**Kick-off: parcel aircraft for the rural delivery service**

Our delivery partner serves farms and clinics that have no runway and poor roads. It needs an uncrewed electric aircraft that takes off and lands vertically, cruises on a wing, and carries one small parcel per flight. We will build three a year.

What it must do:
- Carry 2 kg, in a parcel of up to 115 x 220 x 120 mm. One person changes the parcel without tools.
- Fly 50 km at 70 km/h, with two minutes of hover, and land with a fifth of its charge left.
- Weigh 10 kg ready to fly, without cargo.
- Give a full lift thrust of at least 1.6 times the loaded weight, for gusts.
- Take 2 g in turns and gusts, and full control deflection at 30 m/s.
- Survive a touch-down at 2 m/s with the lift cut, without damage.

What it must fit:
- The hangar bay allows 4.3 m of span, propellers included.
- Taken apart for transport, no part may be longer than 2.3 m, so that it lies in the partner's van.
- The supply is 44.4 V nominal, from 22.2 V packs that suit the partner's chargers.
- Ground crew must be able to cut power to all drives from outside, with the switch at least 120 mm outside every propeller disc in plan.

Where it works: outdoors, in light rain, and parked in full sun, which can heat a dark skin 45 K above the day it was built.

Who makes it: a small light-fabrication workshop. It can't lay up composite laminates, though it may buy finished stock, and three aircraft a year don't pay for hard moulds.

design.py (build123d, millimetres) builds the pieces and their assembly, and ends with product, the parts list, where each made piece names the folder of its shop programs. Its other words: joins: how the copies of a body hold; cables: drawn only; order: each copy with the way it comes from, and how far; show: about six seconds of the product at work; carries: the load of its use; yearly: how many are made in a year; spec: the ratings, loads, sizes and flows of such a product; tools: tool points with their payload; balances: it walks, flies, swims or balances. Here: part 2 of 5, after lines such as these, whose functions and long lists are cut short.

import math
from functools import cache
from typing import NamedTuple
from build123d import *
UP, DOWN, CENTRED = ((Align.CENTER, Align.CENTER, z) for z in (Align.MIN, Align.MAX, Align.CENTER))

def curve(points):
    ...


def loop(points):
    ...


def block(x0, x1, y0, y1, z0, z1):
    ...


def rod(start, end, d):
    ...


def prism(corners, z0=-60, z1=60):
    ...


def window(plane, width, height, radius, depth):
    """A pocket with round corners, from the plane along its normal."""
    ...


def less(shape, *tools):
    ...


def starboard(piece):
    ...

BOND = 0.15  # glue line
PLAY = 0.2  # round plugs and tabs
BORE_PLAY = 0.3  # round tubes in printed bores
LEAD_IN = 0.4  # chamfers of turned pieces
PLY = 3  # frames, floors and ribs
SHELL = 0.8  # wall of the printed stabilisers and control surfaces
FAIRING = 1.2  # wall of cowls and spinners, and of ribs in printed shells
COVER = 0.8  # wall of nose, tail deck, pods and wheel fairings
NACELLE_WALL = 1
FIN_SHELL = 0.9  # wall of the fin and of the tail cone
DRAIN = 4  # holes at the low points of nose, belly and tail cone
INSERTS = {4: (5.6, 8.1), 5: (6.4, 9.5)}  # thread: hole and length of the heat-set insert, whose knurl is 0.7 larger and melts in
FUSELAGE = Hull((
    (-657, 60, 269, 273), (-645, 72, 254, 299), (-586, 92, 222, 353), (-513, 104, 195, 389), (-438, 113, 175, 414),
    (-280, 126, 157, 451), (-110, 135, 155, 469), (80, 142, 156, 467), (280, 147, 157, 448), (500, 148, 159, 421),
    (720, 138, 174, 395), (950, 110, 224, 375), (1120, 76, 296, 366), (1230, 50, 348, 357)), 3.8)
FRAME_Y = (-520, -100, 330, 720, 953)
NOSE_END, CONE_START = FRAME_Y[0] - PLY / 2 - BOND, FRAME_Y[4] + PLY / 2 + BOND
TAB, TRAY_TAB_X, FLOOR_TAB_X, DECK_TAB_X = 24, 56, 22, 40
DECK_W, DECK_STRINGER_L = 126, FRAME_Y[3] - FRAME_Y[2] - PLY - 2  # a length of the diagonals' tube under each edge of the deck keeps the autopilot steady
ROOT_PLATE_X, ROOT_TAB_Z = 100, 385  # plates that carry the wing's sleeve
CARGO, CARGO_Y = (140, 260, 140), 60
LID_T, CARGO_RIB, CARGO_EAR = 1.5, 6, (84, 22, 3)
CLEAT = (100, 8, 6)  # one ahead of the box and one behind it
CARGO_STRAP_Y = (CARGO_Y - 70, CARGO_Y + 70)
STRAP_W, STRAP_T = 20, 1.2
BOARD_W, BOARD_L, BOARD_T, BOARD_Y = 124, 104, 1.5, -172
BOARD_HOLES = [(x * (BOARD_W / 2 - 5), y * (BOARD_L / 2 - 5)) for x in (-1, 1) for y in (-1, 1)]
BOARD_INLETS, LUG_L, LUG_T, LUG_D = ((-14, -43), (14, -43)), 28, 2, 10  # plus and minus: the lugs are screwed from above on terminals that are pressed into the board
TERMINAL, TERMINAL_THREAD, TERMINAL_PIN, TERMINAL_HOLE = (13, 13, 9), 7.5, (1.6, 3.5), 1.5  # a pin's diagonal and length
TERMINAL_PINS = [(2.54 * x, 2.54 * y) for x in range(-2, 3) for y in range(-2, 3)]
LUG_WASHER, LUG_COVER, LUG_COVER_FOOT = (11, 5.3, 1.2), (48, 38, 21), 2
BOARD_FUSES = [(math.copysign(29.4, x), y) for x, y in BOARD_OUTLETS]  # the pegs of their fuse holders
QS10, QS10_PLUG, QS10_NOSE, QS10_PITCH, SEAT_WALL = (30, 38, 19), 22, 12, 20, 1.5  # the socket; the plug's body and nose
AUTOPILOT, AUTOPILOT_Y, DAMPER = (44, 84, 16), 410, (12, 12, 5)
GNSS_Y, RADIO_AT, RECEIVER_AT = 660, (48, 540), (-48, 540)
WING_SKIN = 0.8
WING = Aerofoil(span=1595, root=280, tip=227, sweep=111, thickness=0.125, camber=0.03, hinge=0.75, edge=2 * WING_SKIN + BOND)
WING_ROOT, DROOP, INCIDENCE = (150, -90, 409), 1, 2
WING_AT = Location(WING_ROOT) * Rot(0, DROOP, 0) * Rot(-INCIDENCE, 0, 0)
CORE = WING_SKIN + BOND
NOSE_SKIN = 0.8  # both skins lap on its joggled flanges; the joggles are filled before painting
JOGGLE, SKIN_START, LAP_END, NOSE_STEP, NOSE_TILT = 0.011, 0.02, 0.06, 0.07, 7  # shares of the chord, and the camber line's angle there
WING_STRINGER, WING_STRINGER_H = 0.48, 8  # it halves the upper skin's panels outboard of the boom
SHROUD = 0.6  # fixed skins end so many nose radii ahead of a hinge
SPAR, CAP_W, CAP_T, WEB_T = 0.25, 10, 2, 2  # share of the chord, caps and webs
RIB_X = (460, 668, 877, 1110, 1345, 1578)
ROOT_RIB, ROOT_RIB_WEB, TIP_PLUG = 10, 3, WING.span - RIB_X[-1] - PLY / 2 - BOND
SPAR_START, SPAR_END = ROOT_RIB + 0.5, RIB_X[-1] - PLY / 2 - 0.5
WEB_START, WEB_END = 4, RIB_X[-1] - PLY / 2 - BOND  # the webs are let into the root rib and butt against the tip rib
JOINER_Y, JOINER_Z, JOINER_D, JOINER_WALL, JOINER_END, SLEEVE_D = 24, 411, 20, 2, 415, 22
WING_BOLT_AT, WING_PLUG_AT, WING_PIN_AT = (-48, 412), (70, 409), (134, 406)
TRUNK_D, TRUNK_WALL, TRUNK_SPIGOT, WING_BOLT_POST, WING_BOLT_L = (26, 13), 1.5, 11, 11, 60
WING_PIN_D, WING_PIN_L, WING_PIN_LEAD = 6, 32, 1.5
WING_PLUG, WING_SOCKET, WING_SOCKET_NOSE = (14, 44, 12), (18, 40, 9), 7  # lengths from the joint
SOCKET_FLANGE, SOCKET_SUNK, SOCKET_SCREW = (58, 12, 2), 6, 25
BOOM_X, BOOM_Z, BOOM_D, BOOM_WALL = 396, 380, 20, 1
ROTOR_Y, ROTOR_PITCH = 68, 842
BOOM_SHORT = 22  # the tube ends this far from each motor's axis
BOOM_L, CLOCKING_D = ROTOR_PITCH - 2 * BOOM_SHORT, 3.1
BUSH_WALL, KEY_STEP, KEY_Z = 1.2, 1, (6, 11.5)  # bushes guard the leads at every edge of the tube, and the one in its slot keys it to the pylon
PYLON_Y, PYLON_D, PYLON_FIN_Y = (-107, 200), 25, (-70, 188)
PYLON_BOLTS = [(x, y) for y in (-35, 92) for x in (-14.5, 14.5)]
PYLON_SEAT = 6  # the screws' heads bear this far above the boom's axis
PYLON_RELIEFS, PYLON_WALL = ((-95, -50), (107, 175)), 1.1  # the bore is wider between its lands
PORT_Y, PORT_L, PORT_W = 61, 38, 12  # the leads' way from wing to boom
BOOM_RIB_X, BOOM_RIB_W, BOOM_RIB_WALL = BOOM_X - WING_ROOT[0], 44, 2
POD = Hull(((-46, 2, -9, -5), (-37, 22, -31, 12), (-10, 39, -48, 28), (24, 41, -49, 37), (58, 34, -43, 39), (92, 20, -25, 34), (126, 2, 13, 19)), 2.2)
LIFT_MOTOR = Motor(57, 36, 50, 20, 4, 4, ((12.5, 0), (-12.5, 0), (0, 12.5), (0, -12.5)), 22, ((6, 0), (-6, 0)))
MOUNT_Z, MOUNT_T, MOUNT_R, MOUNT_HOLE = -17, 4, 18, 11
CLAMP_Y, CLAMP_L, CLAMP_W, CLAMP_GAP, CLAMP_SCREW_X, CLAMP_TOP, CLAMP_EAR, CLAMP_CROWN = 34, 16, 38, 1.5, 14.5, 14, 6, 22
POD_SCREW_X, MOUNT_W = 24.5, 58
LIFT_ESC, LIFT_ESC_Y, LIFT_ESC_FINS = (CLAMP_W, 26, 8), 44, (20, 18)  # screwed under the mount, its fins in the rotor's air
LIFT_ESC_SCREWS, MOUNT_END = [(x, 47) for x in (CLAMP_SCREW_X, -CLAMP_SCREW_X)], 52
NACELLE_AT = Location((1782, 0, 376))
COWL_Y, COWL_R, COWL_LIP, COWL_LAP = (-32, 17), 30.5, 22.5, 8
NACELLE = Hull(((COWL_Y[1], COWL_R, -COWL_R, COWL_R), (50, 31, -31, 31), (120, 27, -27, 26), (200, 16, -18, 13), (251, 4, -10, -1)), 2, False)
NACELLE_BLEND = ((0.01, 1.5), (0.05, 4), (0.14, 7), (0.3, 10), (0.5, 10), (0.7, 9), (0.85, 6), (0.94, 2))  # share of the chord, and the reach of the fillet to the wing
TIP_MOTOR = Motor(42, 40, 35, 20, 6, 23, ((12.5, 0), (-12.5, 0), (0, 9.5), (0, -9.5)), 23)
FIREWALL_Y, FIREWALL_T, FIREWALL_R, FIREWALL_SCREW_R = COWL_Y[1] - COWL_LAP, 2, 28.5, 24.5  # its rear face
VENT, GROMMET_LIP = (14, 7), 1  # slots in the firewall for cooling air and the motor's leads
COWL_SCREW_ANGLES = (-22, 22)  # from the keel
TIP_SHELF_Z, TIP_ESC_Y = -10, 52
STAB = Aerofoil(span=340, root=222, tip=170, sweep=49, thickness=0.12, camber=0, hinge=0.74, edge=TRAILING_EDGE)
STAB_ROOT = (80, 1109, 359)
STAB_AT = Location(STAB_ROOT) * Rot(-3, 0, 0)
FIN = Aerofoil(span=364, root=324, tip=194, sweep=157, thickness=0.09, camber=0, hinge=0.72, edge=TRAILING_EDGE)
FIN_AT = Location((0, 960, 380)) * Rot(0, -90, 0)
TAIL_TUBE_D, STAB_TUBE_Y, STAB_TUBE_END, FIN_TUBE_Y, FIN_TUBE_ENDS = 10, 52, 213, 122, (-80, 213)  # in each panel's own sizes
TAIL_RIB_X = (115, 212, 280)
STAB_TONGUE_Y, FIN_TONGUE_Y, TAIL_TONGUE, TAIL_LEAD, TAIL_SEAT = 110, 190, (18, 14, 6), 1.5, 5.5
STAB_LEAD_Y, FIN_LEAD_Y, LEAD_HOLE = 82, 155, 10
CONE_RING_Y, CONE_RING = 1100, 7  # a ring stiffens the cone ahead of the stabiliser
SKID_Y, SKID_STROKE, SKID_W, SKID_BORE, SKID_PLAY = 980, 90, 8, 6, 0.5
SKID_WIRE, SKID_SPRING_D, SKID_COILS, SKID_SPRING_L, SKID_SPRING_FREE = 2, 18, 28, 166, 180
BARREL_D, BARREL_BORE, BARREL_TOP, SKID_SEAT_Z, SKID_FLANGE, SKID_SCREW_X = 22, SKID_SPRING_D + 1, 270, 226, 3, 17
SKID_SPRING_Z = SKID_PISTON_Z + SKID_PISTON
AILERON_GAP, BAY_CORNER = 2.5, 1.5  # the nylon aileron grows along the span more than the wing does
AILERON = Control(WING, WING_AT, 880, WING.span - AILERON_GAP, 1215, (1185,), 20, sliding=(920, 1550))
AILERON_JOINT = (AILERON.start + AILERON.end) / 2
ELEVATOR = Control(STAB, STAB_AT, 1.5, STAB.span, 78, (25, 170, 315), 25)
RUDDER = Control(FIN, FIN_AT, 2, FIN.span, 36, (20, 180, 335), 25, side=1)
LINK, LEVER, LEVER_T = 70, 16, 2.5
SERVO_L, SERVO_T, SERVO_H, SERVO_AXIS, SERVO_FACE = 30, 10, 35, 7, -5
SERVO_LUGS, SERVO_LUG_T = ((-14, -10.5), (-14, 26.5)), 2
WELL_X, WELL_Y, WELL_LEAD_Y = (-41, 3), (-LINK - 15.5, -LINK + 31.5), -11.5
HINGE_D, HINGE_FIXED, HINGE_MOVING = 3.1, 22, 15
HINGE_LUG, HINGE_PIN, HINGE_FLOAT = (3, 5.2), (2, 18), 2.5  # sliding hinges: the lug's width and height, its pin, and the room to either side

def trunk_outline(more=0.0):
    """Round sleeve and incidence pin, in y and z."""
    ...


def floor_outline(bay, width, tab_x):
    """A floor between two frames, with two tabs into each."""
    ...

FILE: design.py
def make_cargo_floor():
    with BuildPart() as floor:
        with BuildSketch():
            add(floor_outline(1, CARGO[0] + 24, FLOOR_TAB_X))
            with Locations(*[(side * (CARGO[0] / 2 + 2), y) for side in (1, -1) for y in CARGO_STRAP_Y]):
                Rectangle(4, STRAP_W + 2, mode=Mode.SUBTRACT)
            with Locations((0, CARGO_Y)):
                with GridLocations(64, 86, 2, 3):
                    RectangleRounded(52, 74, 10, mode=Mode.SUBTRACT)
            with Locations((0, 260)):
                with GridLocations(70, 1, 2, 1):
                    RectangleRounded(58, 106, 10, mode=Mode.SUBTRACT)
        extrude(amount=PLY / 2, both=True)
    return floor.part


def make_avionics_deck():
    with BuildPart() as deck:
        with BuildSketch():
            add(floor_outline(2, DECK_W, DECK_TAB_X))
            with Locations((0, RADIO_AT[1])):
                RectangleRounded(64, 164, 12, mode=Mode.SUBTRACT)
                with GridLocations(1, 114, 1, 2):
                    RectangleRounded(108, 40, 10, mode=Mode.SUBTRACT)
            with Locations((42, AUTOPILOT_Y - 10), (42, GNSS_Y), (-42, GNSS_Y)):
                RectangleRounded(28, 76, 10, mode=Mode.SUBTRACT)
            with Locations((0, AUTOPILOT_Y)):
                RectangleRounded(40, 48, 10, mode=Mode.SUBTRACT)
        extrude(amount=PLY / 2, both=True)
    return deck.part


def make_root_plate():
    front, rear, low = FRAME_Y[1] + (PLY + PLAY) / 2, FRAME_Y[2] - (PLY + PLAY) / 2, ROOT_TAB_Z - TAB / 2 - 6
    with BuildPart() as plate:
        with BuildSketch():
            Polygon((front, low), (rear, low), (rear, low + TAB + 12), (JOINER_Y + 100, JOINER_Z + 23), (front, JOINER_Z + 23), align=None)
            with Locations(((front + rear) / 2, ROOT_TAB_Z)):
                Rectangle(rear - front + 2 * PLY, TAB)
            for at, d in (((JOINER_Y, JOINER_Z), SLEEVE_D + PLAY), (WING_PIN_AT, TRUNK_SPIGOT + PLAY), (WING_BOLT_AT, 5.5)):
                with Locations(at):
                    Circle(d / 2, mode=Mode.SUBTRACT)
            with Locations(WING_PLUG_AT):
                RectangleRounded(*WING_SOCKET[1:], 2, mode=Mode.SUBTRACT)
            with Locations((235, ROOT_TAB_Z + 3)):
                SlotOverall(150, 20, mode=Mode.SUBTRACT)
            with Locations((-48, ROOT_TAB_Z + 3), (JOINER_Y + 70, ROOT_TAB_Z)):
                SlotOverall(70, 14, mode=Mode.SUBTRACT)
        extrude(amount=PLY / 2, both=True)
    return plate.part


def make_cargo_box():
    width, length, height = CARGO
    ear_w, ear_h, ear_t = CARGO_EAR
    with BuildPart() as box:
        with BuildSketch():
            RectangleRounded(width, length, 12)
        extrude(amount=height)
        with BuildSketch(Plane.XY.offset(1)):
            RectangleRounded(width - 2 * SHELL, length - 2 * SHELL, 12 - SHELL)
            with Locations(*[(0, y - CARGO_Y) for y in CARGO_STRAP_Y]):  # ribs bear the straps' pull
                with GridLocations(width, STRAP_W / 2, 2, 2):
                    Rectangle(2 * CARGO_RIB, FAIRING, mode=Mode.SUBTRACT)
        extrude(amount=height - LID_T - 2.5, mode=Mode.SUBTRACT)
        with BuildSketch(Plane.XY.offset(height)):  # a rebate for the lid, which keeps the walls apart
            RectangleRounded(width - 2 * SEAT_WALL, length - 2 * ear_t, 10)
        extrude(amount=-LID_T, mode=Mode.SUBTRACT)
        with BuildSketch(Plane.XY.offset(height)):
            RectangleRounded(width - 2 * CARGO_RIB, length - 2 * CARGO_RIB, 6)
        extrude(amount=-LID_T - 2, mode=Mode.SUBTRACT)
        with BuildSketch(Plane.YZ):  # windows make it a crate
            for y, wide in ((0, 108), (length / 2 - 30, 34), (30 - length / 2, 34)):
                with Locations((y, height / 2)):
                    with GridLocations(1, 60, 1, 2):
                        RectangleRounded(wide, 50, 8)
        extrude(amount=width, both=True, mode=Mode.SUBTRACT)
        with BuildSketch(Plane.XZ):
            with Locations((0, height / 2)):
                with GridLocations(58, 60, 2, 2):
                    RectangleRounded(48, 50, 8)
        extrude(amount=length, both=True, mode=Mode.SUBTRACT)
        with BuildSketch():
            with GridLocations(64, 86, 2, 3):
                RectangleRounded(44, 60, 10)
        extrude(amount=2, mode=Mode.SUBTRACT)
        for y in (length / 2, ear_t - length / 2):  # handles, held from above the lid
            with BuildSketch(Plane.XZ.offset(-y)):
                with Locations((0, height)):
                    RectangleRounded(ear_w, 2 * ear_h, 12)
                    RectangleRounded(ear_w - 14, 2 * ear_h - 10, 7, mode=Mode.SUBTRACT)
                    Rectangle(ear_w, ear_h, align=(Align.CENTER, Align.MAX), mode=Mode.SUBTRACT)
            extrude(amount=ear_t)
    return box.part


def make_cargo_lid():
    with BuildPart() as lid:
        with BuildSketch():
            RectangleRounded(CARGO[0] - 2 * SEAT_WALL - 0.6, CARGO[1] - 2 * CARGO_EAR[2] - 1, 10)
            for y, long in ((0, 112), (CARGO[1] / 2 - 31, 30), (31 - CARGO[1] / 2, 30)):  # windows between the straps
                with Locations((0, y)):
                    with GridLocations(62, 1, 2, 1):
                        RectangleRounded(52, long, 8, mode=Mode.SUBTRACT)
        extrude(amount=LID_T)
    return lid.part


def make_cargo_cleat():
    with BuildPart() as cleat:
        Box(*CLEAT, align=UP)
    return cleat.part


def make_power_board():
    with BuildPart() as board:
        with BuildSketch():
            RectangleRounded(BOARD_W, BOARD_L, 4)
            with Locations(*BOARD_HOLES):
                Circle(1.6, mode=Mode.SUBTRACT)
            with Locations(*BOARD_INLETS):
                with Locations(*TERMINAL_PINS):
                    Circle(TERMINAL_HOLE / 2, mode=Mode.SUBTRACT)
            with Locations(*BOARD_FUSES):
                Circle(1.2, mode=Mode.SUBTRACT)
        extrude(amount=BOARD_T)
    return board.part


def make_lug_cover():
    """A hood over both terminals with a wall between them, open toward the leads; the board's front screws hold its feet. It stands on z = 0."""
    (width, length, height), (screw_x, screw_y) = LUG_COVER, BOARD_HOLES[0]
    back = BOARD_INLETS[0][1] + TERMINAL[1] / 2 + 2.5
    with BuildPart() as cover:
        with BuildSketch():
            with Locations((0, screw_y)):
                SlotCenterToCenter(2 * abs(screw_x), 8)
                with GridLocations(2 * abs(screw_x), 1, 2, 1):
                    Circle(1.7, mode=Mode.SUBTRACT)
        extrude(amount=LUG_COVER_FOOT)
        add(block(-width / 2, width / 2, back - length, back, 0, height))
        fillet(cover.edges().group_by(Axis.Z)[-1].filter_by(Axis.Y), 1)
        for x0, x1 in ((FAIRING - width / 2, -FAIRING / 2), (FAIRING / 2, width / 2 - FAIRING)):
            add(block(x0, x1, back - length, back - FAIRING, 0, height - FAIRING), mode=Mode.SUBTRACT)
    return cover.part


# ---------------------------------------------------------------- wing

IN_WING = WING_AT.inverse()
PORT_AT = (IN_WING * Pos(BOOM_X, PORT_Y, BOOM_Z + 13)).position
CONNECTOR_AT = Pos(WING_ROOT[0], *WING_PLUG_AT)


def along_joiner(y, z, d, x0=100, x1=JOINER_END + 0.2):
    """A round body square to the fuselage, in the wing's coordinates."""
    return IN_WING * rod((x0, y, z), (x1, y, z), d)


def under_wing(x, y, inset=0.0):
    """The z of the wing's lower face over a point of the floor."""
    own = (IN_WING * Pos(x, y, BOOM_Z + 13)).position
    return (WING_AT * Pos(WING.point(own.X, WING.share(own.X, own.Y), -1, inset))).position.Z


def web_line(x):
    """The middle of the rear web."""
    return WING.ahead(x, 1, 1.2 + WEB_T / 2)


def aileron_bay():
    start, end = AILERON.start - AILERON_GAP, WING.span + 10
    return [WING.ahead(start, SHROUD), WING.ahead(end, SHROUD), (end, 400), (start, 400)]


def lower_skin_openings():
    """Centre x, centre y, width, length, corner radius and angle of each opening in the lower skin."""
    well = AILERON.link_at() * Pos(sum(WELL_X) / 2, sum(WELL_Y) / 2, -SERVO_T / 2)
    along = Plane(well).x_dir
    bolts = [(IN_WING * Pos(BOOM_X + x, y, under_wing(BOOM_X + x, y))).position for x, y in PYLON_BOLTS]
    return [(well.position.X, well.position.Y, WELL_X[1] - WELL_X[0] + 1, WELL_Y[1] - WELL_Y[0] + 1, 2, math.degrees(math.atan2(along.Y, along.X))),
            (PORT_AT.X, PORT_AT.Y, PORT_W, PORT_L, 4, 0), *[(p.X, p.Y, 3.6, 3.6, 1.8, 0) for p in bolts]]


def wing_skin(side):
    sections = []
    for x in (0, WING.span / 2, WING.span):
        outer, inner = (WING.face_points(x, side, inset, start=SKIN_START) for inset in (0, WING_SKIN))
        sections.append(Wire([curve(outer), Edge.make_line(outer[-1], inner[-1]), curve(inner[::-1]), Edge.make_line(inner[0], outer[0])]))
    with BuildPart() as skin:
        add(Solid.make_loft(sections))
        with BuildSketch() as bay:
            Polygon(*aileron_bay(), align=None)
            fillet(bay.vertices().sort_by(Axis.Y)[0], BAY_CORNER)
            for x, y, width, length, radius, angle in lower_skin_openings() if side < 0 else ():
                with Locations((x, y)):
                    Circle(radius) if width == length else RectangleRounded(width, length, radius, rotation=angle)
        extrude(amount=40, both=True, mode=Mode.SUBTRACT)
    return skin.part


@cache
def make_port_upper_skin():
    return wing_skin(1)


@cache
def make_port_lower_skin():
    return wing_skin(-1)


def make_starboard_upper_skin():
    return starboard(make_port_upper_skin())


def make_starboard_lower_skin():
    return starboard(make_port_lower_skin())


def stepped_nose(x, nose_inset, nose_end, inset, start, end):
    """The edges of a section that steps from one inset at its nose to another behind it, from the upper face's end to the lower's."""
    upper_nose, lower_nose = (WING.face_points(x, side, nose_inset, nose_end, count=6) for side in (1, -1))
    upper, lower = (WING.face_points(x, side, inset, end, start) for side in (1, -1))
    return [curve(upper[::-1]), Edge.make_line(upper[0], upper_nose[-1]), curve(upper_nose[::-1] + lower_nose[1:]), Edge.make_line(lower_nose[-1], lower[0]), curve(lower)]


def leading_edge_at():
    """X runs along the edges of the strip's flanges, Z forward along the camber line."""
    root, tip = (WING.point(x, LAP_END) for x in (0, WING.span))
    up = Vector(0, 0, 1).rotate(Axis.X, NOSE_TILT)
    return Location(Plane(root, x_dir=tip - root, z_dir=(tip - root).cross(up)))


def leading_edge_line(x, inset):
    return stepped_nose(x, inset, JOGGLE, CORE + inset, SKIN_START, 2 * LAP_END)


@cache
def make_port_leading_edge():
    sections = []
    for x in (-5, WING.span + 5):
        outer, inner = (leading_edge_line(x, inset) for inset in (0, NOSE_SKIN))
        sections.append(Wire([*outer, Edge.make_line(outer[-1] @ 1, inner[-1] @ 1), *[edge.reversed() for edge in inner[::-1]], Edge.make_line(inner[0] @ 0, outer[0] @ 0)]))
    with BuildPart() as strip:
        add(leading_edge_at().inverse() * Solid.make_loft(sections, ruled=True))
        add(block(0.1, (WING.point(WING.span, LAP_END) - WING.point(0, LAP_END)).length - 1.2, -30, 30, 0, 30), mode=Mode.INTERSECT)
    return strip.part


def make_starboard_leading_edge():
    return starboard(make_port_leading_edge())


def core_section(x, wall=0.0):
    """What the skins and the leading edge's flanges are glued to."""
    edges = stepped_nose(x, CORE + NOSE_SKIN + BOND + wall, NOSE_STEP + wall / WING.tip, CORE + wall, NOSE_STEP + wall / WING.tip, WING.last_share(CORE + wall))
    return Wire([*edges, Edge.make_line(edges[-1] @ 1, edges[0] @ 0)])


def core(start, end, wall=0.0):
    return Solid.make_loft([core_section(start, wall), core_section(end, wall)], ruled=True)


def cap_point(x, side):
    return WING.point(x, SPAR, side, CORE + CAP_T / 2)


def cap_at(side):
    start, end = cap_point(SPAR_START, side), cap_point(SPAR_END, side)
    across = WING.point(0, SPAR + 0.01, side) - WING.point(0, SPAR - 0.01, side)
    return Location(Plane((start + end) / 2, x_dir=end - start, z_dir=(end - start).cross(across)))


def spar_line(x):
    return x, WING.point(x, SPAR).Y


def web_at(line):
    """An upright plate along a line of the plan; its X runs outboard from the root, its Y up."""
    along = Vector(*line(WING.span)) - Vector(*line(0))
    return Location(Plane(line(0), x_dir=along, z_dir=along.cross(Vector(0, 0, 1))))


def web(line, edge, crossings, hinges=(), lugs=()):
    """A shear web with a slot from above for each rib that crosses it, and a hole for each hinge and lug."""
    stretch = math.dist(line(0), line(WING.span)) / WING.span
    with BuildPart() as plate:
        with BuildSketch():
            Polygon(*[(x * stretch, edge(x, side)) for x, side in ((WEB_START, -1), (WEB_END, -1), (WEB_END, 1), (WEB_START, 1))], align=None)
            for x, width in crossings:
                with Locations((x * stretch, WING.point(x, WING.share(*line(x))).Z)):
                    Rectangle(width + 2 * PLAY, 30, align=(Align.CENTER, Align.MIN), mode=Mode.SUBTRACT)
            for x in hinges + lugs:
                with Locations(tuple((web_at(line).inverse() * AILERON.hinge_at(x)).position)[:2]):
                    if x in lugs:
                        Rectangle(*[size + 2 * PLAY for size in HINGE_LUG], mode=Mode.SUBTRACT)
                    else:
                        Circle(HINGE_D / 2 + PLAY, mode=Mode.SUBTRACT)
        extrude(amount=WEB_T / 2, both=True)
    return plate.part

def make_spar_web():
    walls = [(BOOM_RIB_X + side * (BOOM_RIB_W - BOOM_RIB_WALL) / 2, BOOM_RIB_WALL) for side in (1, -1)]
    return web(spar_line, lambda x, side: cap_point(x, side).Z - side * (CAP_T / 2 + BOND), walls + [(x, PLY) for x in RIB_X[:-1]])


def make_web_doubler():
    """On both faces of the spar web, where it carries the joiner's couple; with them each cap is glued on three times the width."""
    start, end = ROOT_RIB + 0.25, BOOM_RIB_X - BOOM_RIB_W / 2 + 0.15
    with BuildPart() as plate:
        with BuildSketch():
            Polygon(*[(x, cap_point(x, side).Z - side * (CAP_T / 2 + BOND)) for x, side in ((start, -1), (end, -1), (end, 1), (start, 1))], align=None)
        extrude(amount=WEB_T / 2, both=True)
    return plate.part


def stringer_line(x):
    return x, WING.point(x, WING_STRINGER).Y


def stringer_top(x):
    return WING.point(x, WING_STRINGER + 0.004, 1, CORE).Z


def make_wing_stringer():
    stretch, ends = math.dist(stringer_line(0), stringer_line(WING.span)) / WING.span, (BOOM_RIB_X + BOOM_RIB_W / 2 + PLAY, RIB_X[-1] + PLY / 2 - 0.5)
    with BuildPart() as strip:
        with BuildSketch():
            Polygon(*[(x * stretch, stringer_top(x) - down) for x, down in zip(ends + ends[::-1], (WING_STRINGER_H, WING_STRINGER_H, 0, 0))], align=None)
        extrude(amount=WEB_T / 2, both=True)
    return strip.part


def make_rear_web():
    edge = lambda x, side: WING.point(x, WING.share(*web_line(x)) + 0.004, side, CORE).Z
    return web(web_line, edge, [(x, PLY) for x in RIB_X if x < AILERON.start], AILERON.hinges, AILERON.sliding)


def spar_notches(x):
    """The room for caps and web in a rib at x, seen along the span."""
    with BuildSketch() as notches:
        for side, align in ((1, Align.MIN), (-1, Align.MAX)):
            with Locations((cap_point(x, side).Y, cap_point(x, side).Z - side * (CAP_T / 2 + 0.5))):
                Rectangle(CAP_W + 0.8, 10, align=(Align.CENTER, align))
        with Locations((WING.point(x, SPAR).Y, WING.point(x, SPAR).Z + BOND)):
            Rectangle(WEB_T + 2 * PLAY, 30, align=(Align.CENTER, Align.MAX))
    return notches.sketch


def rib_hole(x, share):
    return WING.point(x, share).Y, WING.point(x, share).Z


def rib(number):
    """A plywood rib, flat. Those ahead of the aileron end at the rear web; spar and web butt against the last."""
    x = RIB_X[number]
    chord, rear = WING.chord(x), web_line(x)[1]
    with BuildPart() as plate:
        with BuildSketch():
            add(Plane.YZ.offset(x + PLY / 2).to_local_coords(Face(core_section(x + PLY / 2))))
            if x < SPAR_END:
                add(spar_notches(x), mode=Mode.SUBTRACT)
            with Locations((stringer_line(x)[1], stringer_top(x) - WING_STRINGER_H - BOND)):
                Rectangle(WEB_T + 2 * BOND, 20, align=(Align.CENTER, Align.MIN), mode=Mode.SUBTRACT)
            if x < AILERON.start:
                with Locations((rear, WING.point(x, WING.share(x, rear)).Z + BOND)):
                    Rectangle(WEB_T + 2 * PLAY, 30, align=(Align.CENTER, Align.MAX), mode=Mode.SUBTRACT)
            else:
                with Locations((rear + (WEB_T / 2 if x > SPAR_END else -WEB_T / 2 - PLAY), 0)):
                    Rectangle(100, 60, align=(Align.MIN, Align.CENTER), mode=Mode.SUBTRACT)
            for share, length, height in ((0.13, 0.11, 0.055), (0.39, 0.15, 0.07), (0.57, 0.14, 0.052)):  # lightening, and the leads' way
                with Locations(rib_hole(x, share)):
                    SlotOverall(round(length * chord), round(height * chord), mode=Mode.SUBTRACT)
        extrude(amount=PLY / 2, both=True)
    return plate.part


def make_rib_a():
    return rib(0)


def make_rib_b():
    return rib(1)


def make_rib_c():
    return rib(2)


def make_rib_d():
    return rib(3)


def make_rib_e():
    return rib(4)


def make_tip_rib():
    return rib(5)


def at_connector(x0, x1, width, height, radius=2):
    """A body round the connector's axis, from the wing's joint outboard, in the wing's coordinates."""
    return IN_WING * CONNECTOR_AT * window(Plane.YZ.offset(x0), width, height, radius, x1 - x0)


@cache
def make_port_root_rib():
    joint, (deep, width, height) = WING_ROOT[0], WING_PLUG
    pads = [block(-1, 20, y - 5, y + 5, -30, 40) for y in (spar_line(ROOT_RIB)[1], web_line(ROOT_RIB)[1])]
    bosses = [along_joiner(*WING_BOLT_AT, 14), along_joiner(JOINER_Y, JOINER_Z, SLEEVE_D + 4), along_joiner(*WING_PIN_AT, 16)]
    with BuildPart() as root:
        add(core(0, ROOT_RIB))
        add(less(core(ROOT_RIB_WEB, ROOT_RIB + 1, FAIRING), *pads, *bosses), mode=Mode.SUBTRACT)
        add(along_joiner(*WING_PIN_AT, WING_PIN_D + 5, joint + 1, joint + WING_PIN_L / 2 + 2))
        add(at_connector(1, deep + 2, width + 3, height + 3, 3))
        for line in (spar_line, web_line):
            add(web_at(line) * block(WEB_START - BOND, 20, -30, 40, -WEB_T / 2 - BOND, WEB_T / 2 + BOND), mode=Mode.SUBTRACT)
        add(along_joiner(*WING_BOLT_AT, INSERTS[5][0]), mode=Mode.SUBTRACT)
        add(along_joiner(JOINER_Y, JOINER_Z, SLEEVE_D + BORE_PLAY), mode=Mode.SUBTRACT)
        add(along_joiner(*WING_PIN_AT, WING_PIN_D + PLAY, x1=joint + WING_PIN_L / 2), mode=Mode.SUBTRACT)
        add(at_connector(-1, deep + PLAY, width + PLAY, height + PLAY), mode=Mode.SUBTRACT)  # the plug stops on a shoulder
        add(at_connector(0, deep + 3, *WING_SOCKET[1:]), mode=Mode.SUBTRACT)
    return root.part


def make_starboard_root_rib():
    return starboard(make_port_root_rib())


def insert_z(x, y):
    return under_wing(BOOM_X + x, y, CORE) + 0.4


@cache
def make_port_boom_rib():
    inner, outer = BOOM_RIB_X - BOOM_RIB_W / 2, BOOM_RIB_X + BOOM_RIB_W / 2
    bars = [IN_WING * block(BOOM_X - 30, BOOM_X + 30, y - 5, y + 5, BOOM_Z, insert_z(0, y) + 10) for _, y in PYLON_BOLTS[::2]]
    gap = block(inner + BOOM_RIB_WALL, outer - BOOM_RIB_WALL, WING.point(BOOM_RIB_X, 0.03).Y, web_line(BOOM_RIB_X)[1] - 5, -30, 40)
    with BuildPart() as boom_rib:
        add(core(inner, outer))
        add(prism([(x, web_line(x)[1] - WEB_T / 2 - PLAY) for x in (inner - 1, outer + 1)] + [(outer + 1, 400), (inner - 1, 400)]), mode=Mode.SUBTRACT)
        add(less(gap, *bars, along_joiner(JOINER_Y, JOINER_Z, SLEEVE_D + 3, x1=500)), mode=Mode.SUBTRACT)
        for x in (inner + BOOM_RIB_WALL / 2, outer - BOOM_RIB_WALL / 2):
            with BuildSketch(Plane.YZ.offset(x)):
                add(spar_notches(x))
                with Locations((PORT_AT.Y, WING.point(x, WING.share(x, PORT_AT.Y)).Z)):
                    SlotOverall(44, 17)
            extrude(amount=BOOM_RIB_WALL, both=True, mode=Mode.SUBTRACT)
        add(along_joiner(JOINER_Y, JOINER_Z, SLEEVE_D + BORE_PLAY), mode=Mode.SUBTRACT)
        for x, y in PYLON_BOLTS:  # for the M3 inserts
            add(IN_WING * rod((BOOM_X + x, y, BOOM_Z), (BOOM_X + x, y, insert_z(x, y) + 15), 4), mode=Mode.SUBTRACT)
    return boom_rib.part


def make_starboard_boom_rib():
    return starboard(make_port_boom_rib())


@cache
def make_port_root_fairing():
    joint, plate = WING_ROOT[0], ROOT_PLATE_X + PLY / 2 + BOND
    (flange_w, flange_h, _), (pin_y, pin_z) = SOCKET_FLANGE, WING_PIN_AT
    with BuildPart() as trunk:
        with BuildSketch(Plane.YZ.offset(plate)):
            add(trunk_outline())
            with Locations(WING_BOLT_AT):
                Circle(WING_BOLT_POST / 2)
        extrude(amount=joint - 1 - plate)
        add(rod((plate - PLY, pin_y, pin_z), (plate + 1, pin_y, pin_z), TRUNK_SPIGOT))
        chamfer(trunk.edges().group_by(Axis.X)[0], LEAD_IN)
    with BuildPart() as cavity:
        with BuildSketch(Plane.YZ.offset(plate + 2)):
            add(trunk_outline(-TRUNK_WALL))
            for at, d in zip(((JOINER_Y, JOINER_Z), WING_PIN_AT), TRUNK_D):
                with Locations(at):
                    Circle(d / 2, mode=Mode.SUBTRACT)
        extrude(amount=joint - 3 - plate - 2)
    front, rear = JOINER_Y - TRUNK_D[0] / 2 + 3, pin_y + TRUNK_D[1] / 2 - 1
    close = [IN_WING * block(plate, joint + 5, y, rear, 0, z) for y, z in ((front, pin_z), (WING_PLUG_AT[0] + flange_w / 2, 600))]  # here trunk and shell are one
    with BuildPart() as fairing:
        add(WING.solid(-36, -PLAY))
        add(less(WING.solid(-37, -2, TRUNK_WALL), *close), mode=Mode.SUBTRACT)
        add(IN_WING * FUSELAGE.solid(-BOND, -130, 230, 8), mode=Mode.SUBTRACT)
        add(IN_WING * trunk.part)
        add(IN_WING * cavity.part, mode=Mode.SUBTRACT)
        add(at_connector(-SOCKET_SUNK - 5, -1, flange_w + 3, flange_h + 3, 3))
        add(at_connector(-SOCKET_SUNK, 1, flange_w + 2 * PLAY, flange_h + 2 * PLAY), mode=Mode.SUBTRACT)
        add(at_connector(plate - joint - 1, 0, *[size + 2 * PLAY for size in WING_SOCKET[1:]]), mode=Mode.SUBTRACT)
        for y in (SOCKET_SCREW, -SOCKET_SCREW):
            add(along_joiner(WING_PLUG_AT[0] + y, WING_PLUG_AT[1], 1.7, joint - SOCKET_SUNK - 6), mode=Mode.SUBTRACT)
        add(along_joiner(*WING_BOLT_AT, 5.5), mode=Mode.SUBTRACT)
        add(along_joiner(JOINER_Y, JOINER_Z, SLEEVE_D + BORE_PLAY), mode=Mode.SUBTRACT)
        add(along_joiner(*WING_PIN_AT, WING_PIN_D + PLAY, plate - PLY - 1), mode=Mode.SUBTRACT)
        with Locations(IN_WING * Location(Plane((joint, pin_y, pin_z), z_dir=(1, 0, 0)))):
            Cone(WING_PIN_D / 2, WING_PIN_D / 2 + WING_PIN_LEAD + 0.4, WING_PIN_LEAD + 0.4, align=DOWN, mode=Mode.SUBTRACT)
    return fairing.part


def make_starboard_root_fairing():
    return starboard(make_port_root_fairing())


# ---------------------------------------------------------------- control surfaces and tail


def servo_well():
    """The room for a servo, open to the outside, with a post under each lug and a way for the lead and its plug."""
    posts = [block(x - 4, x + 4, y - LINK - (6 if y < 0 else 3), y - LINK + (3 if y < 0 else 6), SERVO_LUG_T / 2, 10) for x, y in SERVO_LUGS]
    pilots = [rod((x, y - LINK, 0), (x, y - LINK, 8), 1.7) for x, y in SERVO_LUGS]
    lead = block(WELL_X[0] - 6, WELL_X[0] + 1, WELL_Y[0] + 0.5, WELL_Y[0] + 9.5, -1, 4)
    return [less(block(*WELL_X, *WELL_Y, -20, SERVO_T / 2 + 0.5), *posts), *pilots, lead]


def servo_bay(wall=1.5, top=SERVO_T / 2 + 2):
    return block(WELL_X[0] - wall, WELL_X[1] + wall, WELL_Y[0] - wall, WELL_Y[1] + wall, -15, top)


@cache
def make_port_servo_frame():
    with BuildPart() as tray:
        add(servo_bay())
        add(servo_bay(6, -1.5))  # flange for the glue
        add(AILERON.link_at().inverse() * WING.solid(AILERON.horn - 70, AILERON.horn + 30, CORE), mode=Mode.INTERSECT)
        for cut in servo_well():
            add(cut, mode=Mode.SUBTRACT)
    return tray.part


def make_starboard_servo_frame():
    return starboard(make_port_servo_frame())


def make_hinge_block():
    with BuildPart() as pad:
        Box(16, 9, 9, align=(Align.CENTER, Align.MAX, Align.CENTER))
        add(rod((0, 1, 0), (0, -10, 0), HINGE_D + 0.15), mode=Mode.SUBTRACT)
    return pad.part


def hinge_lug(x):
    """Its pad is glued to the rear web's front face, and its blade passes through the web to the hinge line."""
    (width, height), face = HINGE_LUG, -WING.nose(x) - 1.3 - WEB_T
    with BuildPart() as lug:
        add(block(-8, 8, face - 2.5, face, -5, 5))
        with BuildSketch(Plane.YZ):
            Circle(height / 2)
            Rectangle(1 - face, height, align=(Align.MAX, Align.CENTER))
            Circle((HINGE_PIN[0] + PLAY) / 2, mode=Mode.SUBTRACT)
        extrude(amount=width / 2, both=True)
    return lug.part


def make_inner_hinge_lug():
    return hinge_lug(AILERON.sliding[0])


def make_outer_hinge_lug():
    return hinge_lug(AILERON.sliding[1])


def hinge_socket(control, x, way):
    return control.hinge_at(x) * rod((0, 0, 0), (0, way * ((HINGE_MOVING if way > 0 else HINGE_FIXED) + 1), 0), HINGE_D + 0.15)


def control_surface(control, start, end, open_ends):
    """A hollow flap with a solid block and a swing slot at each hinge, and its horn."""
    hinges, sliding = ([x for x in places if start < x < end] for places in (control.hinges, control.sliding))
    has_horn = start < control.horn < end
    blocks = [control.hinge_at(x) * block(-4.5, 4.5, -20, HINGE_MOVING + 2.5, -20, 20) for x in hinges]
    blocks += [control.hinge_at(x) * block(-HINGE_PIN[1] / 2 - 2, HINGE_PIN[1] / 2 + 2, -20, 5, -20, 20) for x in sliding]
    blocks += [control.link_at() * block(-LEVER_T - 1.5, 1.5, -20, 24, -20, 20)] * has_horn
    room = control.panel.flap(start + (-1 if open_ends[0] else FAIRING), end + (1 if open_ends[1] else -FAIRING), SHELL)
    with BuildPart() as surface:
        add(control.panel.flap(start, end))
        add(less(room, *blocks), mode=Mode.SUBTRACT)
        for x in hinges:
            with BuildSketch(Plane(control.hinge_at(x) * Plane.YZ.location)):
                Polygon((2.6, -2.6), (2.6, 2.6), (-1, 2.6), (-14, 12), (-14, -12), (-1, -2.6), align=None)
            extrude(amount=2.5, both=True, mode=Mode.SUBTRACT)
            add(hinge_socket(control, x, 1), mode=Mode.SUBTRACT)
        for x in sliding:
            with BuildSketch(Plane(control.hinge_at(x) * Plane.YZ.location)):
                Polygon((3.4, -3.4), (3.4, 3.4), (-1, 3.4), (-14, 12), (-14, -12), (-1, -3.4), align=None)
            extrude(amount=HINGE_LUG[0] / 2 + HINGE_FLOAT, both=True, mode=Mode.SUBTRACT)
            with BuildSketch(Plane(control.hinge_at(x) * Plane.YZ.location)):  # the pin is glued in from the front
                with Locations((-8, 0)):
                    SlotCenterToCenter(16, HINGE_PIN[0] + BOND)
            extrude(amount=HINGE_PIN[1] / 2 + PLAY, both=True, mode=Mode.SUBTRACT)
        if has_horn:
            with BuildSketch(Plane(control.link_at() * Plane.YZ.location)):
                Polygon((2, -3), (-3, -LEVER + 2), (2, -LEVER - 3), (22, -5), (22, -3), align=None)
                with Locations((0, -LEVER)):
                    Circle(3.7)
                    Circle(1.1, mode=Mode.SUBTRACT)
            extrude(amount=-LEVER_T)
        if not open_ends[0]:  # the powder runs out here
            at = control.panel.point(start, control.panel.hinge + 0.03)
            add(rod(at - Vector(1, 0, 0), at + Vector(3, 0, 0), 7), mode=Mode.SUBTRACT)
    return surface.part


@cache
def make_port_inner_aileron():  # the aileron is printed in two lengths
    with BuildPart() as aileron:
        add(control_surface(AILERON, AILERON.start, AILERON_JOINT - 0.05, (False, True)))
        add(WING.flap(AILERON_JOINT - 4, AILERON_JOINT - 1, SHELL / 2))
        add(WING.flap(AILERON_JOINT - 3, AILERON_JOINT + 8, SHELL + BOND))  # spigot
        add(WING.flap(AILERON_JOINT - 5, AILERON_JOINT + 9, 2 * SHELL + BOND), mode=Mode.SUBTRACT)
    return aileron.part


@cache
def make_port_outer_aileron():
    return control_surface(AILERON, AILERON_JOINT + 0.05, AILERON.end, (True, False))


def make_starboard_inner_aileron():
    return starboard(make_port_inner_aileron())


def make_starboard_outer_aileron():
    return starboard(make_port_outer_aileron())


@cache
def make_port_elevator():
    return control_surface(ELEVATOR, ELEVATOR.start, ELEVATOR.end, (False, False))


def make_starboard_elevator():
    return starboard(make_port_elevator())


def make_rudder():
    return control_surface(RUDDER, RUDDER.start, RUDDER.end, (False, False))


def tail_tongue(y, more=0.0):
    """With more, its pocket."""
    length, width, height = TAIL_TONGUE
    tongue = block(-4, length + more, y - width / 2 - more, y + width / 2 + more, -height / 2 - more, height / 2 + more)
    return tongue if more else tongue.chamfer(TAIL_LEAD, None, tongue.edges().group_by(Axis.X)[-1])


def tail_screw_at(control, y):
    return Location(Plane((TAIL_TONGUE[0] / 2, y, control.side * TAIL_SEAT), z_dir=(0, 0, control.side)))


def tail_panel(control, tube_y, tube_end, tongue_y, lead_y, wall=SHELL):
    """A hollow stabiliser or fin with ribs, rear wall, tube sockets, servo well and the pocket for its tongue."""
    panel = control.panel
    aft = lambda noses, more: prism([panel.ahead(-5, noses, more), panel.ahead(panel.span + 5, noses, more), (panel.span + 5, 500), (-5, 500)])
    ribs = [less(block(-2, FAIRING, -20, 500, -30, 30), *[rod((-3, y, 0), (3, y, 0), LEAD_HOLE) for y in (lead_y, tube_y / 2)])]
    for x in TAIL_RIB_X:
        holes = [rod(panel.point(x - 2, s), panel.point(x + 2, s), 0.45 * panel.thickness * panel.chord(x)) for s in (0.33, 0.44, 0.55)]
        ribs.append(less(block(x - 0.5, x + 0.5, -20, 500, -30, 30), *holes))
    sockets = [block(x - 4, x + 4, tube_y - 7, tube_y + 7, -30, 30) for x in (3, *TAIL_RIB_X) if x < tube_end]
    blocks = [control.hinge_at(x) * block(-4, 4, -HINGE_FIXED - 2.5, 0, -3.5, 3.5) for x in control.hinges]
    pocket = block(-1, TAIL_TONGUE[0] + 2, tongue_y - 9, tongue_y + 9, -30, 30)
    room = less(panel.solid(-1, panel.span - FAIRING, wall), aft(1, 2.2), *ribs, *sockets, *blocks, pocket, control.link_at() * servo_bay())
    with BuildPart() as fixed:
        add(panel.solid(0, panel.span))
        add(aft(SHROUD, 0), mode=Mode.SUBTRACT)
        add(room, mode=Mode.SUBTRACT)
        add(panel.solid(-2, panel.span + 2, SHELL).intersect(aft(1, 1))[0], mode=Mode.SUBTRACT)  # the cove for the flap's nose
        add(rod((-1, tube_y, 0), (tube_end + 0.5, tube_y, 0), TAIL_TUBE_D + BORE_PLAY), mode=Mode.SUBTRACT)
        add(tail_tongue(tongue_y, PLAY), mode=Mode.SUBTRACT)
        add(tail_screw_at(control, tongue_y) * rod((0, 0, 0), (0, 0, 15), 6.2), mode=Mode.SUBTRACT)
        add(tail_screw_at(control, tongue_y) * rod((0, 0, 1), (0, 0, -10.5), 3.2), mode=Mode.SUBTRACT)
        for cut in servo_well():
            add(control.link_at() * cut, mode=Mode.SUBTRACT)
        for x in control.hinges:
            add(hinge_socket(control, x, -1), mode=Mode.SUBTRACT)
    return fixed.part


@cache
def make_port_stabiliser():
    return tail_panel(ELEVATOR, STAB_TUBE_Y, STAB_TUBE_END, STAB_TONGUE_Y, STAB_LEAD_Y)


def make_starboard_stabiliser():
    return starboard(make_port_stabiliser())


def make_fin():
    return tail_panel(RUDDER, FIN_TUBE_Y, FIN_TUBE_ENDS[1], FIN_TONGUE_Y, FIN_LEAD_Y, FIN_SHELL)


def stabiliser_middle(inset, short):
    """The stabiliser between its two panels."""
    half = STAB_ROOT[0]
    side = STAB.section(-short, inset)
    return STAB_AT * Solid.make_loft([Pos(2 * (short - half), 0, 0) * side, STAB.section(-half, inset), side], ruled=True)


def skid_flange(d):
    """Round the skid's barrel and its two screws."""
    with BuildSketch() as flange:
        Circle(d / 2)
        SlotCenterToCenter(2 * SKID_SCREW_X, 8)
    return flange.sketch


def make_tail_cone():
    half, roof = STAB_ROOT[0], SKID_SPRING_Z + SKID_SPRING_L
    at_skid = lambda d, low, high, x=0: rod((x, SKID_Y, low), (x, SKID_Y, high), d)
    across = lambda y, d: STAB_AT * rod((-2 * half - 1, y, 0), (1, y, 0), d)
    upright = lambda d, low: FIN_AT * rod((low, FIN_TUBE_Y, 0), (1, FIN_TUBE_Y, 0), d)
    roots = [(STAB_AT, STAB_TONGUE_Y, STAB_LEAD_Y), (STAB_AT * Pos(-2 * half, 0, 0) * Rot(0, 180, 0), STAB_TONGUE_Y, STAB_LEAD_Y), (FIN_AT, FIN_TONGUE_Y, FIN_LEAD_Y)]
    with BuildPart() as room:
        add(FUSELAGE.solid(FIN_SHELL, CONE_START + 2, 1220, 10))
        add(stabiliser_middle(FIN_SHELL, 2.5))
        add(FIN_AT * FIN.solid(-26, -2.5, FIN_SHELL).intersect(block(-30, 0, 10, 290, -30, 30))[0])
        add(less(block(-90, 90, CONE_RING_Y, CONE_RING_Y + FAIRING, 250, 400), FUSELAGE.solid(CONE_RING, CONE_RING_Y - 5, CONE_RING_Y + 5, 3)), mode=Mode.SUBTRACT)
        add(across(STAB_TUBE_Y, TAIL_TUBE_D + 3), mode=Mode.SUBTRACT)
        add(upright(TAIL_TUBE_D + 3, -130), mode=Mode.SUBTRACT)
        add([at_skid(BARREL_D + 3, 200, BARREL_TOP + 2), at_skid(BARREL_BORE + 2, 200, roof + 2)], mode=Mode.SUBTRACT)
        add(block(-FAIRING / 2, FAIRING / 2, CONE_START, SKID_Y + 36, 200, BARREL_TOP), mode=Mode.SUBTRACT)  # web along the skid's socket
        with BuildSketch(Plane.XZ.offset(-SKID_Y)):  # and one across it
            Polygon((-110, 200), (110, 200), (110, 245), (0, BARREL_TOP + 15), (-110, 245), align=None)
        extrude(amount=FAIRING / 2, both=True, mode=Mode.SUBTRACT)
    half_w, bottom, top = FUSELAGE.size(CONE_START, 12)
    with BuildPart() as cone:
        add(FUSELAGE.solid(0, CONE_START - 8, None, 10))
        add(stabiliser_middle(0, PLAY))
        add(FIN_AT * FIN.solid(-27, -PLAY))
        add(block(-200, 200, 900, CONE_START, 0, 600), mode=Mode.SUBTRACT)
        add(room.part, mode=Mode.SUBTRACT)
        with BuildSketch(Plane.XY.offset(SKID_SEAT_Z)):
            with Locations((0, SKID_Y)):
                add(skid_flange(BARREL_D + 4))
        extrude(amount=16)
        with BuildSketch(Plane.XZ.offset(-CONE_START - 3)):  # a flange is left to bond to the tail frame
            add(Face(Wire([loop(FUSELAGE.ring(half_w, bottom, top))])))
            with Locations((0, bottom)):
                Rectangle(8, 2 * (BARREL_TOP + 2 - bottom), mode=Mode.SUBTRACT)
        extrude(amount=4, mode=Mode.SUBTRACT)
        for place, tongue_y, lead_y in roots:
            add(place * tail_tongue(tongue_y))
            add(place * rod((TAIL_TONGUE[0] / 2, tongue_y, -5), (TAIL_TONGUE[0] / 2, tongue_y, 5), 2.3), mode=Mode.SUBTRACT)
            add(place * rod((-4, lead_y, 0), (1, lead_y, 0), LEAD_HOLE), mode=Mode.SUBTRACT)
        add(across(STAB_TUBE_Y, TAIL_TUBE_D + BORE_PLAY), mode=Mode.SUBTRACT)
        add(upright(TAIL_TUBE_D + BORE_PLAY, FIN_TUBE_ENDS[0]), mode=Mode.SUBTRACT)
        add([at_skid(BARREL_D + BORE_PLAY, 200, BARREL_TOP + 0.5), at_skid(BARREL_BORE, 200, roof)], mode=Mode.SUBTRACT)  # the spring bears on its roof
        with Locations((0, SKID_Y, SKID_SEAT_Z)):
            Cone((BARREL_D + BORE_PLAY) / 2 + LEAD_IN, (BARREL_D + BORE_PLAY) / 2, LEAD_IN, align=UP, mode=Mode.SUBTRACT)
        for side in (1, -1):
            add(at_skid(2.3, 200, SKID_SEAT_Z + 13, side * SKID_SCREW_X), mode=Mode.SUBTRACT)
            add([rod((side * 28, y, 200), (side * 28, y, 245), DRAIN) for y in (CONE_START + 2 + DRAIN, SKID_Y + DRAIN)], mode=Mode.SUBTRACT)
    return cone.part


# ---------------------------------------------------------------- booms and lift pods


def make_boom():
    with BuildPart() as boom:
        with BuildSketch(Plane.XZ):
            Circle(BOOM_D / 2)
            Circle(BOOM_D / 2 - BOOM_WALL, mode=Mode.SUBTRACT)
        extrude(amount=BOOM_L / 2, both=True)
        with BuildSketch():
            with Locations((0, PORT_Y - ROTOR_Y)):
                SlotOverall(PORT_L, PORT_W, rotation=90)
            with GridLocations(1, ROTOR_PITCH - 2 * CLAMP_Y, 1, 2):  # the caps' set screws clock the motors
                Circle(CLOCKING_D / 2)
        extrude(amount=BOOM_D, mode=Mode.SUBTRACT)
    return boom.part


def make_boom_key():
    with BuildPart() as key:
        with BuildSketch(Plane.XY.offset(KEY_Z[0])):
            SlotOverall(PORT_L + 2 * KEY_STEP - PLAY, PORT_W + 2 * KEY_STEP - PLAY, rotation=90)
        extrude(amount=KEY_Z[1] - KEY_Z[0])
        add(rod((0, -PORT_L, 0), (0, PORT_L, 0), BOOM_D + PLAY), mode=Mode.SUBTRACT)  # its shoulder lies on the tube
        with BuildSketch(Plane.XY.offset(KEY_Z[0])):
            SlotOverall(PORT_L - PLAY, PORT_W - PLAY, rotation=90)
        extrude(amount=KEY_Z[1] - KEY_Z[0])
        with BuildSketch():
            SlotOverall(PORT_L - PLAY - 2 * BUSH_WALL, PORT_W - PLAY - 2 * BUSH_WALL, rotation=90)
        extrude(amount=BOOM_D, mode=Mode.SUBTRACT)
        fillet(key.faces().sort_by(Axis.Z)[0].edges(), LEAD_IN)
    return key.part


def make_boom_bush():
    bore = BOOM_D - 2 * BOOM_WALL - PLAY
    with BuildPart() as bush:
        Cylinder(BOOM_D / 2, BUSH_WALL, align=DOWN)
        Cylinder(bore / 2, 5, align=UP)
        chamfer(bush.edges().group_by(Axis.Z)[-1], LEAD_IN)
        Hole(bore / 2 - BUSH_WALL)
        fillet(bush.edges().group_by(Axis.Z)[0].sort_by(SortBy.RADIUS)[0], 1)
    return bush.part


@cache
def make_port_pylon():
    front, rear = PYLON_Y
    bore, outer = (BOOM_D + BORE_PLAY) / 2, PYLON_D / 2
    with BuildPart() as pylon:
        with BuildSketch():
            Polygon((0, front), (outer - 1, front), (outer, front + 6), (outer, rear - 20), (outer - 1.2, rear), (0, rear), align=None)
        revolve(axis=Axis.Y)
        with BuildSketch():
            with Locations((0, sum(PYLON_FIN_Y) / 2)):
                SlotOverall(PYLON_FIN_Y[1] - PYLON_FIN_Y[0], BOOM_D + 1, rotation=90)
        extrude(amount=26)
        with BuildSketch(Plane.XY.offset(PYLON_SEAT)):
            with Locations(*[(0, y) for _, y in PYLON_BOLTS[::2]]):
                SlotOverall(2 * PYLON_BOLTS[1][0] + 10, 10)
        extrude(amount=20)
        add(Pos(-BOOM_X, 0, -BOOM_Z) * WING_AT * WING.solid(BOOM_RIB_X - 40, BOOM_RIB_X + 40, -0.1), mode=Mode.SUBTRACT)
        add(block(-30, 30, PYLON_FIN_Y[0] - 5, rear, 23, 40), mode=Mode.SUBTRACT)
        add(block(-30, 30, 120, rear, 18, 40), mode=Mode.SUBTRACT)
        add(rod((0, front - 1, 0), (0, rear + 1, 0), 2 * bore), mode=Mode.SUBTRACT)
        add([rod((0, start, 0), (0, end, 0), PYLON_D - 2 * PYLON_WALL) for start, end in PYLON_RELIEFS], mode=Mode.SUBTRACT)
        with Locations(Plane.XZ.offset(-rear)):  # the tube goes in here
            Cone(bore + 0.3, bore, 1, align=UP, mode=Mode.SUBTRACT)
        with BuildSketch():
            with Locations((0, PORT_Y)):
                SlotOverall(PORT_L + 2 * KEY_STEP, PORT_W + 2 * KEY_STEP, rotation=90)
            with Locations((0, 3), (0, 135)):  # lightening; once the tube is keyed, its glue is injected here
                RectangleRounded(PORT_W + 2, 56, 4)
        extrude(amount=30, mode=Mode.SUBTRACT)
        for x, y in PYLON_BOLTS:
            add(rod((x, y, -15), (x, y, PYLON_SEAT), 6), mode=Mode.SUBTRACT)
            add(rod((x, y, 0), (x, y, 30), 3.4), mode=Mode.SUBTRACT)
    return pylon.part


def make_starboard_pylon():
    return starboard(make_port_pylon())


def mount_outline():
    with BuildSketch() as outline:
        with BuildLine():
            CenterArc((0, 0), MOUNT_R, 155, 230)
            side = MOUNT_R * math.cos(math.radians(25)), MOUNT_R * math.sin(math.radians(25))
            corners = [(MOUNT_W / 2, CLAMP_Y - CLAMP_L / 2), (MOUNT_W / 2, CLAMP_Y + CLAMP_L / 2 - 2), (CLAMP_W / 2, MOUNT_END)]
            Polyline(side, *corners, *[(-x, y) for x, y in corners[::-1]], (-side[0], side[1]))
        make_face()
        fillet(outline.vertices().sort_by(Axis.Y)[-6:], 4)
        fillet(outline.vertices().sort_by(Axis.Y)[:2], 7)
    return outline.sketch


def make_motor_mount():
    with BuildPart() as mount:
        with BuildSketch(Plane.XY.offset(MOUNT_Z)):
            add(mount_outline())
        extrude(amount=MOUNT_T)
        add(block(-CLAMP_W / 2, CLAMP_W / 2, CLAMP_Y - CLAMP_L / 2, CLAMP_Y + CLAMP_L / 2, MOUNT_Z, -CLAMP_GAP / 2))
        add(rod((0, BOOM_SHORT, 0), (0, 60, 0), BOOM_D), mode=Mode.SUBTRACT)
        with Locations(Plane.XY):
            Hole(MOUNT_HOLE / 2)
            with Locations(*LIFT_MOTOR.feet):
                Hole(1.7)
            with Locations((POD_SCREW_X, CLAMP_Y), (-POD_SCREW_X, CLAMP_Y)):
                Hole(1.7)
            with Locations((CLAMP_SCREW_X, CLAMP_Y), (-CLAMP_SCREW_X, CLAMP_Y), *LIFT_ESC_SCREWS):
                Hole(1.5)  # M3
    return mount.part


def make_clamp_cap():
    with BuildPart() as cap:
        add(block(-CLAMP_W / 2, CLAMP_W / 2, -CLAMP_L / 2, CLAMP_L / 2, CLAMP_GAP / 2, CLAMP_EAR))
        add(block(-CLAMP_CROWN / 2, CLAMP_CROWN / 2, -CLAMP_L / 2, CLAMP_L / 2, CLAMP_GAP / 2, CLAMP_TOP))
        add(rod((0, -CLAMP_L, 0), (0, CLAMP_L, 0), BOOM_D), mode=Mode.SUBTRACT)
        Hole(1.5)  # M3, for the set screw
        with Locations((CLAMP_SCREW_X, 0), (-CLAMP_SCREW_X, 0)):
            Hole(1.7)
    return cap.part


POD_SEAT = MOUNT_Z - 3


def pod_room(inset):
    return POD.solid(inset, POD.rows[0][0] + 3 * inset, POD.rows[-1][0] - 5 * inset)

def make_upper_pod():
    posts = [rod((x, CLAMP_Y, MOUNT_Z + MOUNT_T), (x, CLAMP_Y, 40), 7) for x in (POD_SCREW_X, -POD_SCREW_X)]
    with BuildPart() as pod:
        add(POD.solid())
        add(block(-60, 60, -60, 140, -60, 0.05), mode=Mode.SUBTRACT)
        add(less(pod_room(COVER), *posts), mode=Mode.SUBTRACT)
        with BuildSketch(Plane.XY.offset(MOUNT_Z + MOUNT_T)):
            with Locations((POD_SCREW_X, CLAMP_Y), (-POD_SCREW_X, CLAMP_Y)):
                Circle(3.5)
        extrude(amount=1 - MOUNT_Z - MOUNT_T)
        with Locations((POD_SCREW_X, CLAMP_Y, MOUNT_Z + MOUNT_T), (-POD_SCREW_X, CLAMP_Y, MOUNT_Z + MOUNT_T)):
            Cylinder(1.15, 22, mode=Mode.SUBTRACT)
        add(rod((0, 60, 0), (0, 140, 0), BOOM_D + 0.6), mode=Mode.SUBTRACT)
    return pod.part


def make_lower_pod():
    posts = [rod((x, CLAMP_Y, MOUNT_Z), (x, CLAMP_Y, -60), 8.6) for x in (POD_SCREW_X, -POD_SCREW_X)]
    with BuildPart() as lip:
        add(pod_room(COVER + PLAY).intersect(block(-60, 60, -28, 84, -2, 3))[0])
        add(pod_room(COVER / 2).intersect(block(-60, 60, -28, 84, -3, -0.3))[0])
        add(pod_room(2 * COVER + PLAY), mode=Mode.SUBTRACT)
    with BuildPart() as pod:
        add(POD.solid())
        add(block(-60, 60, -60, 140, -0.05, 60), mode=Mode.SUBTRACT)
        add(less(pod_room(COVER), *posts), mode=Mode.SUBTRACT)
        add(lip.part)
        add(rod((0, 0, -60), (0, 0, MOUNT_Z), LIFT_MOTOR.bell + 4), mode=Mode.SUBTRACT)
        add(rod((0, 60, 0), (0, 140, 0), BOOM_D + 0.6), mode=Mode.SUBTRACT)
        for x in (POD_SCREW_X, -POD_SCREW_X):
            add(rod((x, CLAMP_Y, -60), (x, CLAMP_Y, POD_SEAT), 6.2), mode=Mode.SUBTRACT)
            add(rod((x, CLAMP_Y, -60), (x, CLAMP_Y, 0), 3.2), mode=Mode.SUBTRACT)
        with BuildSketch(Plane.XY.offset(-20)):  # open under the controller's fins
            with Locations((0, LIFT_ESC_Y)):
                RectangleRounded(LIFT_ESC_FINS[0] + 8, LIFT_ESC[1] + 26, 8)
        extrude(amount=-40, mode=Mode.SUBTRACT)
    return pod.part


# ---------------------------------------------------------------- tip drives

SPIGOT_R = COWL_R - FAIRING - PLAY
COWL_SCREWS = [Pos(0, COWL_Y[1] - COWL_LAP / 2, 0) * Rot(0, 180 + angle, 0) * Pos(0, 0, COWL_R - 0.2) for angle in COWL_SCREW_ANGLES]
FIREWALL_SCREWS = [(x * FIREWALL_SCREW_R / math.sqrt(2), z * FIREWALL_SCREW_R / math.sqrt(2)) for x in (-1, 1) for z in (-1, 1)]


def nacelle_blend(side):
    """The fillet between the nacelle and the wing's upper or lower face."""
    sections = []
    for share, reach in NACELLE_BLEND:
        _, y, z = (NACELLE_AT.inverse() * WING_AT * Pos(WING.point(WING.span + 10, share, side, 0.25))).position
        half, bottom, top = NACELLE.size(y, 0.25)
        on_nacelle = lambda angle: Vector(-half * math.cos(angle), y, (top + bottom) / 2 + (top - bottom) / 2 * math.sin(angle))
        angle = math.asin((2 * z - top - bottom) / (top - bottom))
        corner, end = on_nacelle(angle), on_nacelle(angle + side * reach / half)
        start, buried = corner - Vector(reach, 0, 0), corner + Vector(1.5, 0, -side * 0.8)
        sections.append(Wire([Edge.make_three_point_arc(start, (start + end) * 0.27 + corner * 0.46, end), Edge.make_line(end, buried), Edge.make_line(buried, start)]))
    return Solid.make_loft(sections)


@cache
def make_port_nacelle():
    from_wing, middle = NACELLE_AT.inverse() * WING_AT, NACELLE_AT.position.X - WING_ROOT[0]
    plug_end = prism([(x, web_line(x)[1] + WEB_T / 2) for x in (WING.span - 30, WING.span + 30)] + [(WING.span + 30, 400), (WING.span - 30, 400)])
    bosses = [rod((x, 0, z), (x, FIREWALL_Y + 14, z), 7.5) for x, z in FIREWALL_SCREWS] + [place * rod((0, 0, -7), (0, 0, 1), 6) for place in COWL_SCREWS]
    with BuildPart() as room:
        add(NACELLE.solid(NACELLE_WALL, COWL_Y[1] + 3, 238, 10))
        add(rod((0, 0, 0), (0, COWL_Y[1] + 5, 0), 2 * (SPIGOT_R - FAIRING)))
        add(from_wing * less(core(WING.span - TIP_PLUG - 1, middle - 4, NACELLE_WALL), Pos(0, -2, 0) * plug_end))
        add(block(-40, 40, TIP_ESC_Y - 18, TIP_ESC_Y + 18, TIP_SHELF_Z - FAIRING, TIP_SHELF_Z), mode=Mode.SUBTRACT)
        add(bosses, mode=Mode.SUBTRACT)
    with BuildPart() as nacelle:
        add(NACELLE.solid(0, None, None, 10))
        add(rod((0, FIREWALL_Y, 0), (0, COWL_Y[1] + 1, 0), 2 * SPIGOT_R))
        add(from_wing * WING.solid(WING.span + PLAY, middle))
        add([nacelle_blend(1), nacelle_blend(-1)])
        add(from_wing * less(core(WING.span - TIP_PLUG, WING.span + 1), plug_end))
        add(room.part, mode=Mode.SUBTRACT)
        for x, z in FIREWALL_SCREWS:
            add(rod((x, 0, z), (x, FIREWALL_Y + 11, z), 2.3), mode=Mode.SUBTRACT)
        for place in COWL_SCREWS:
            add(place * rod((0, 0, -9), (0, 0, 1), 1.7), mode=Mode.SUBTRACT)
        with BuildSketch(Plane.XY.offset(-16)):  # cooling slots
            with Locations((0, 130)):
                with GridLocations(8, 1, 3, 1):
                    SlotOverall(32, 4, rotation=90)
        extrude(amount=-20, mode=Mode.SUBTRACT)
    return nacelle.part


def make_starboard_nacelle():
    return starboard(make_port_nacelle())


def make_cowl():
    front, rear = COWL_Y[0], COWL_Y[1] - BOND
    with BuildPart() as cowl:
        with BuildSketch() as wall:
            Polygon((COWL_LIP, front), (COWL_R - 1.5, front), (COWL_R, 0), (COWL_R, rear), (COWL_R - FAIRING, rear), (COWL_R - FAIRING, 0),
                    (COWL_R - 1.5 - FAIRING, front + 5), (COWL_LIP + 2, front + 1.8), (COWL_LIP, front + 1.8), align=None)
            fillet(wall.vertices().group_by(Axis.Y)[0].sort_by(Axis.X)[-1], 5)
        revolve(axis=Axis.Y)
        for place in COWL_SCREWS:
            add(place * rod((0, 0, 0), (0, 0, 2), 4.6), mode=Mode.SUBTRACT)
            add(place * rod((0, 0, -3), (0, 0, 1), 2.4), mode=Mode.SUBTRACT)
        with BuildSketch():  # inlets for cooling air
            with Locations((0, front + 16)):
                with GridLocations(8, 1, 3, 1):
                    SlotOverall(18, 4, rotation=90)
        extrude(amount=-COWL_R - 1, mode=Mode.SUBTRACT)
    return cowl.part


def make_firewall():
    with BuildPart() as firewall:
        with BuildSketch():
            Circle(FIREWALL_R)
            Circle(4.5, mode=Mode.SUBTRACT)
            with Locations(*TIP_MOTOR.feet):
                Circle(1.7, mode=Mode.SUBTRACT)
            with Locations(*FIREWALL_SCREWS):
                Circle(1.6, mode=Mode.SUBTRACT)
            with PolarLocations(TIP_MOTOR.leads, 4):
                SlotOverall(*VENT, rotation=90, mode=Mode.SUBTRACT)
        extrude(amount=FIREWALL_T / 2, both=True)
    return firewall.part
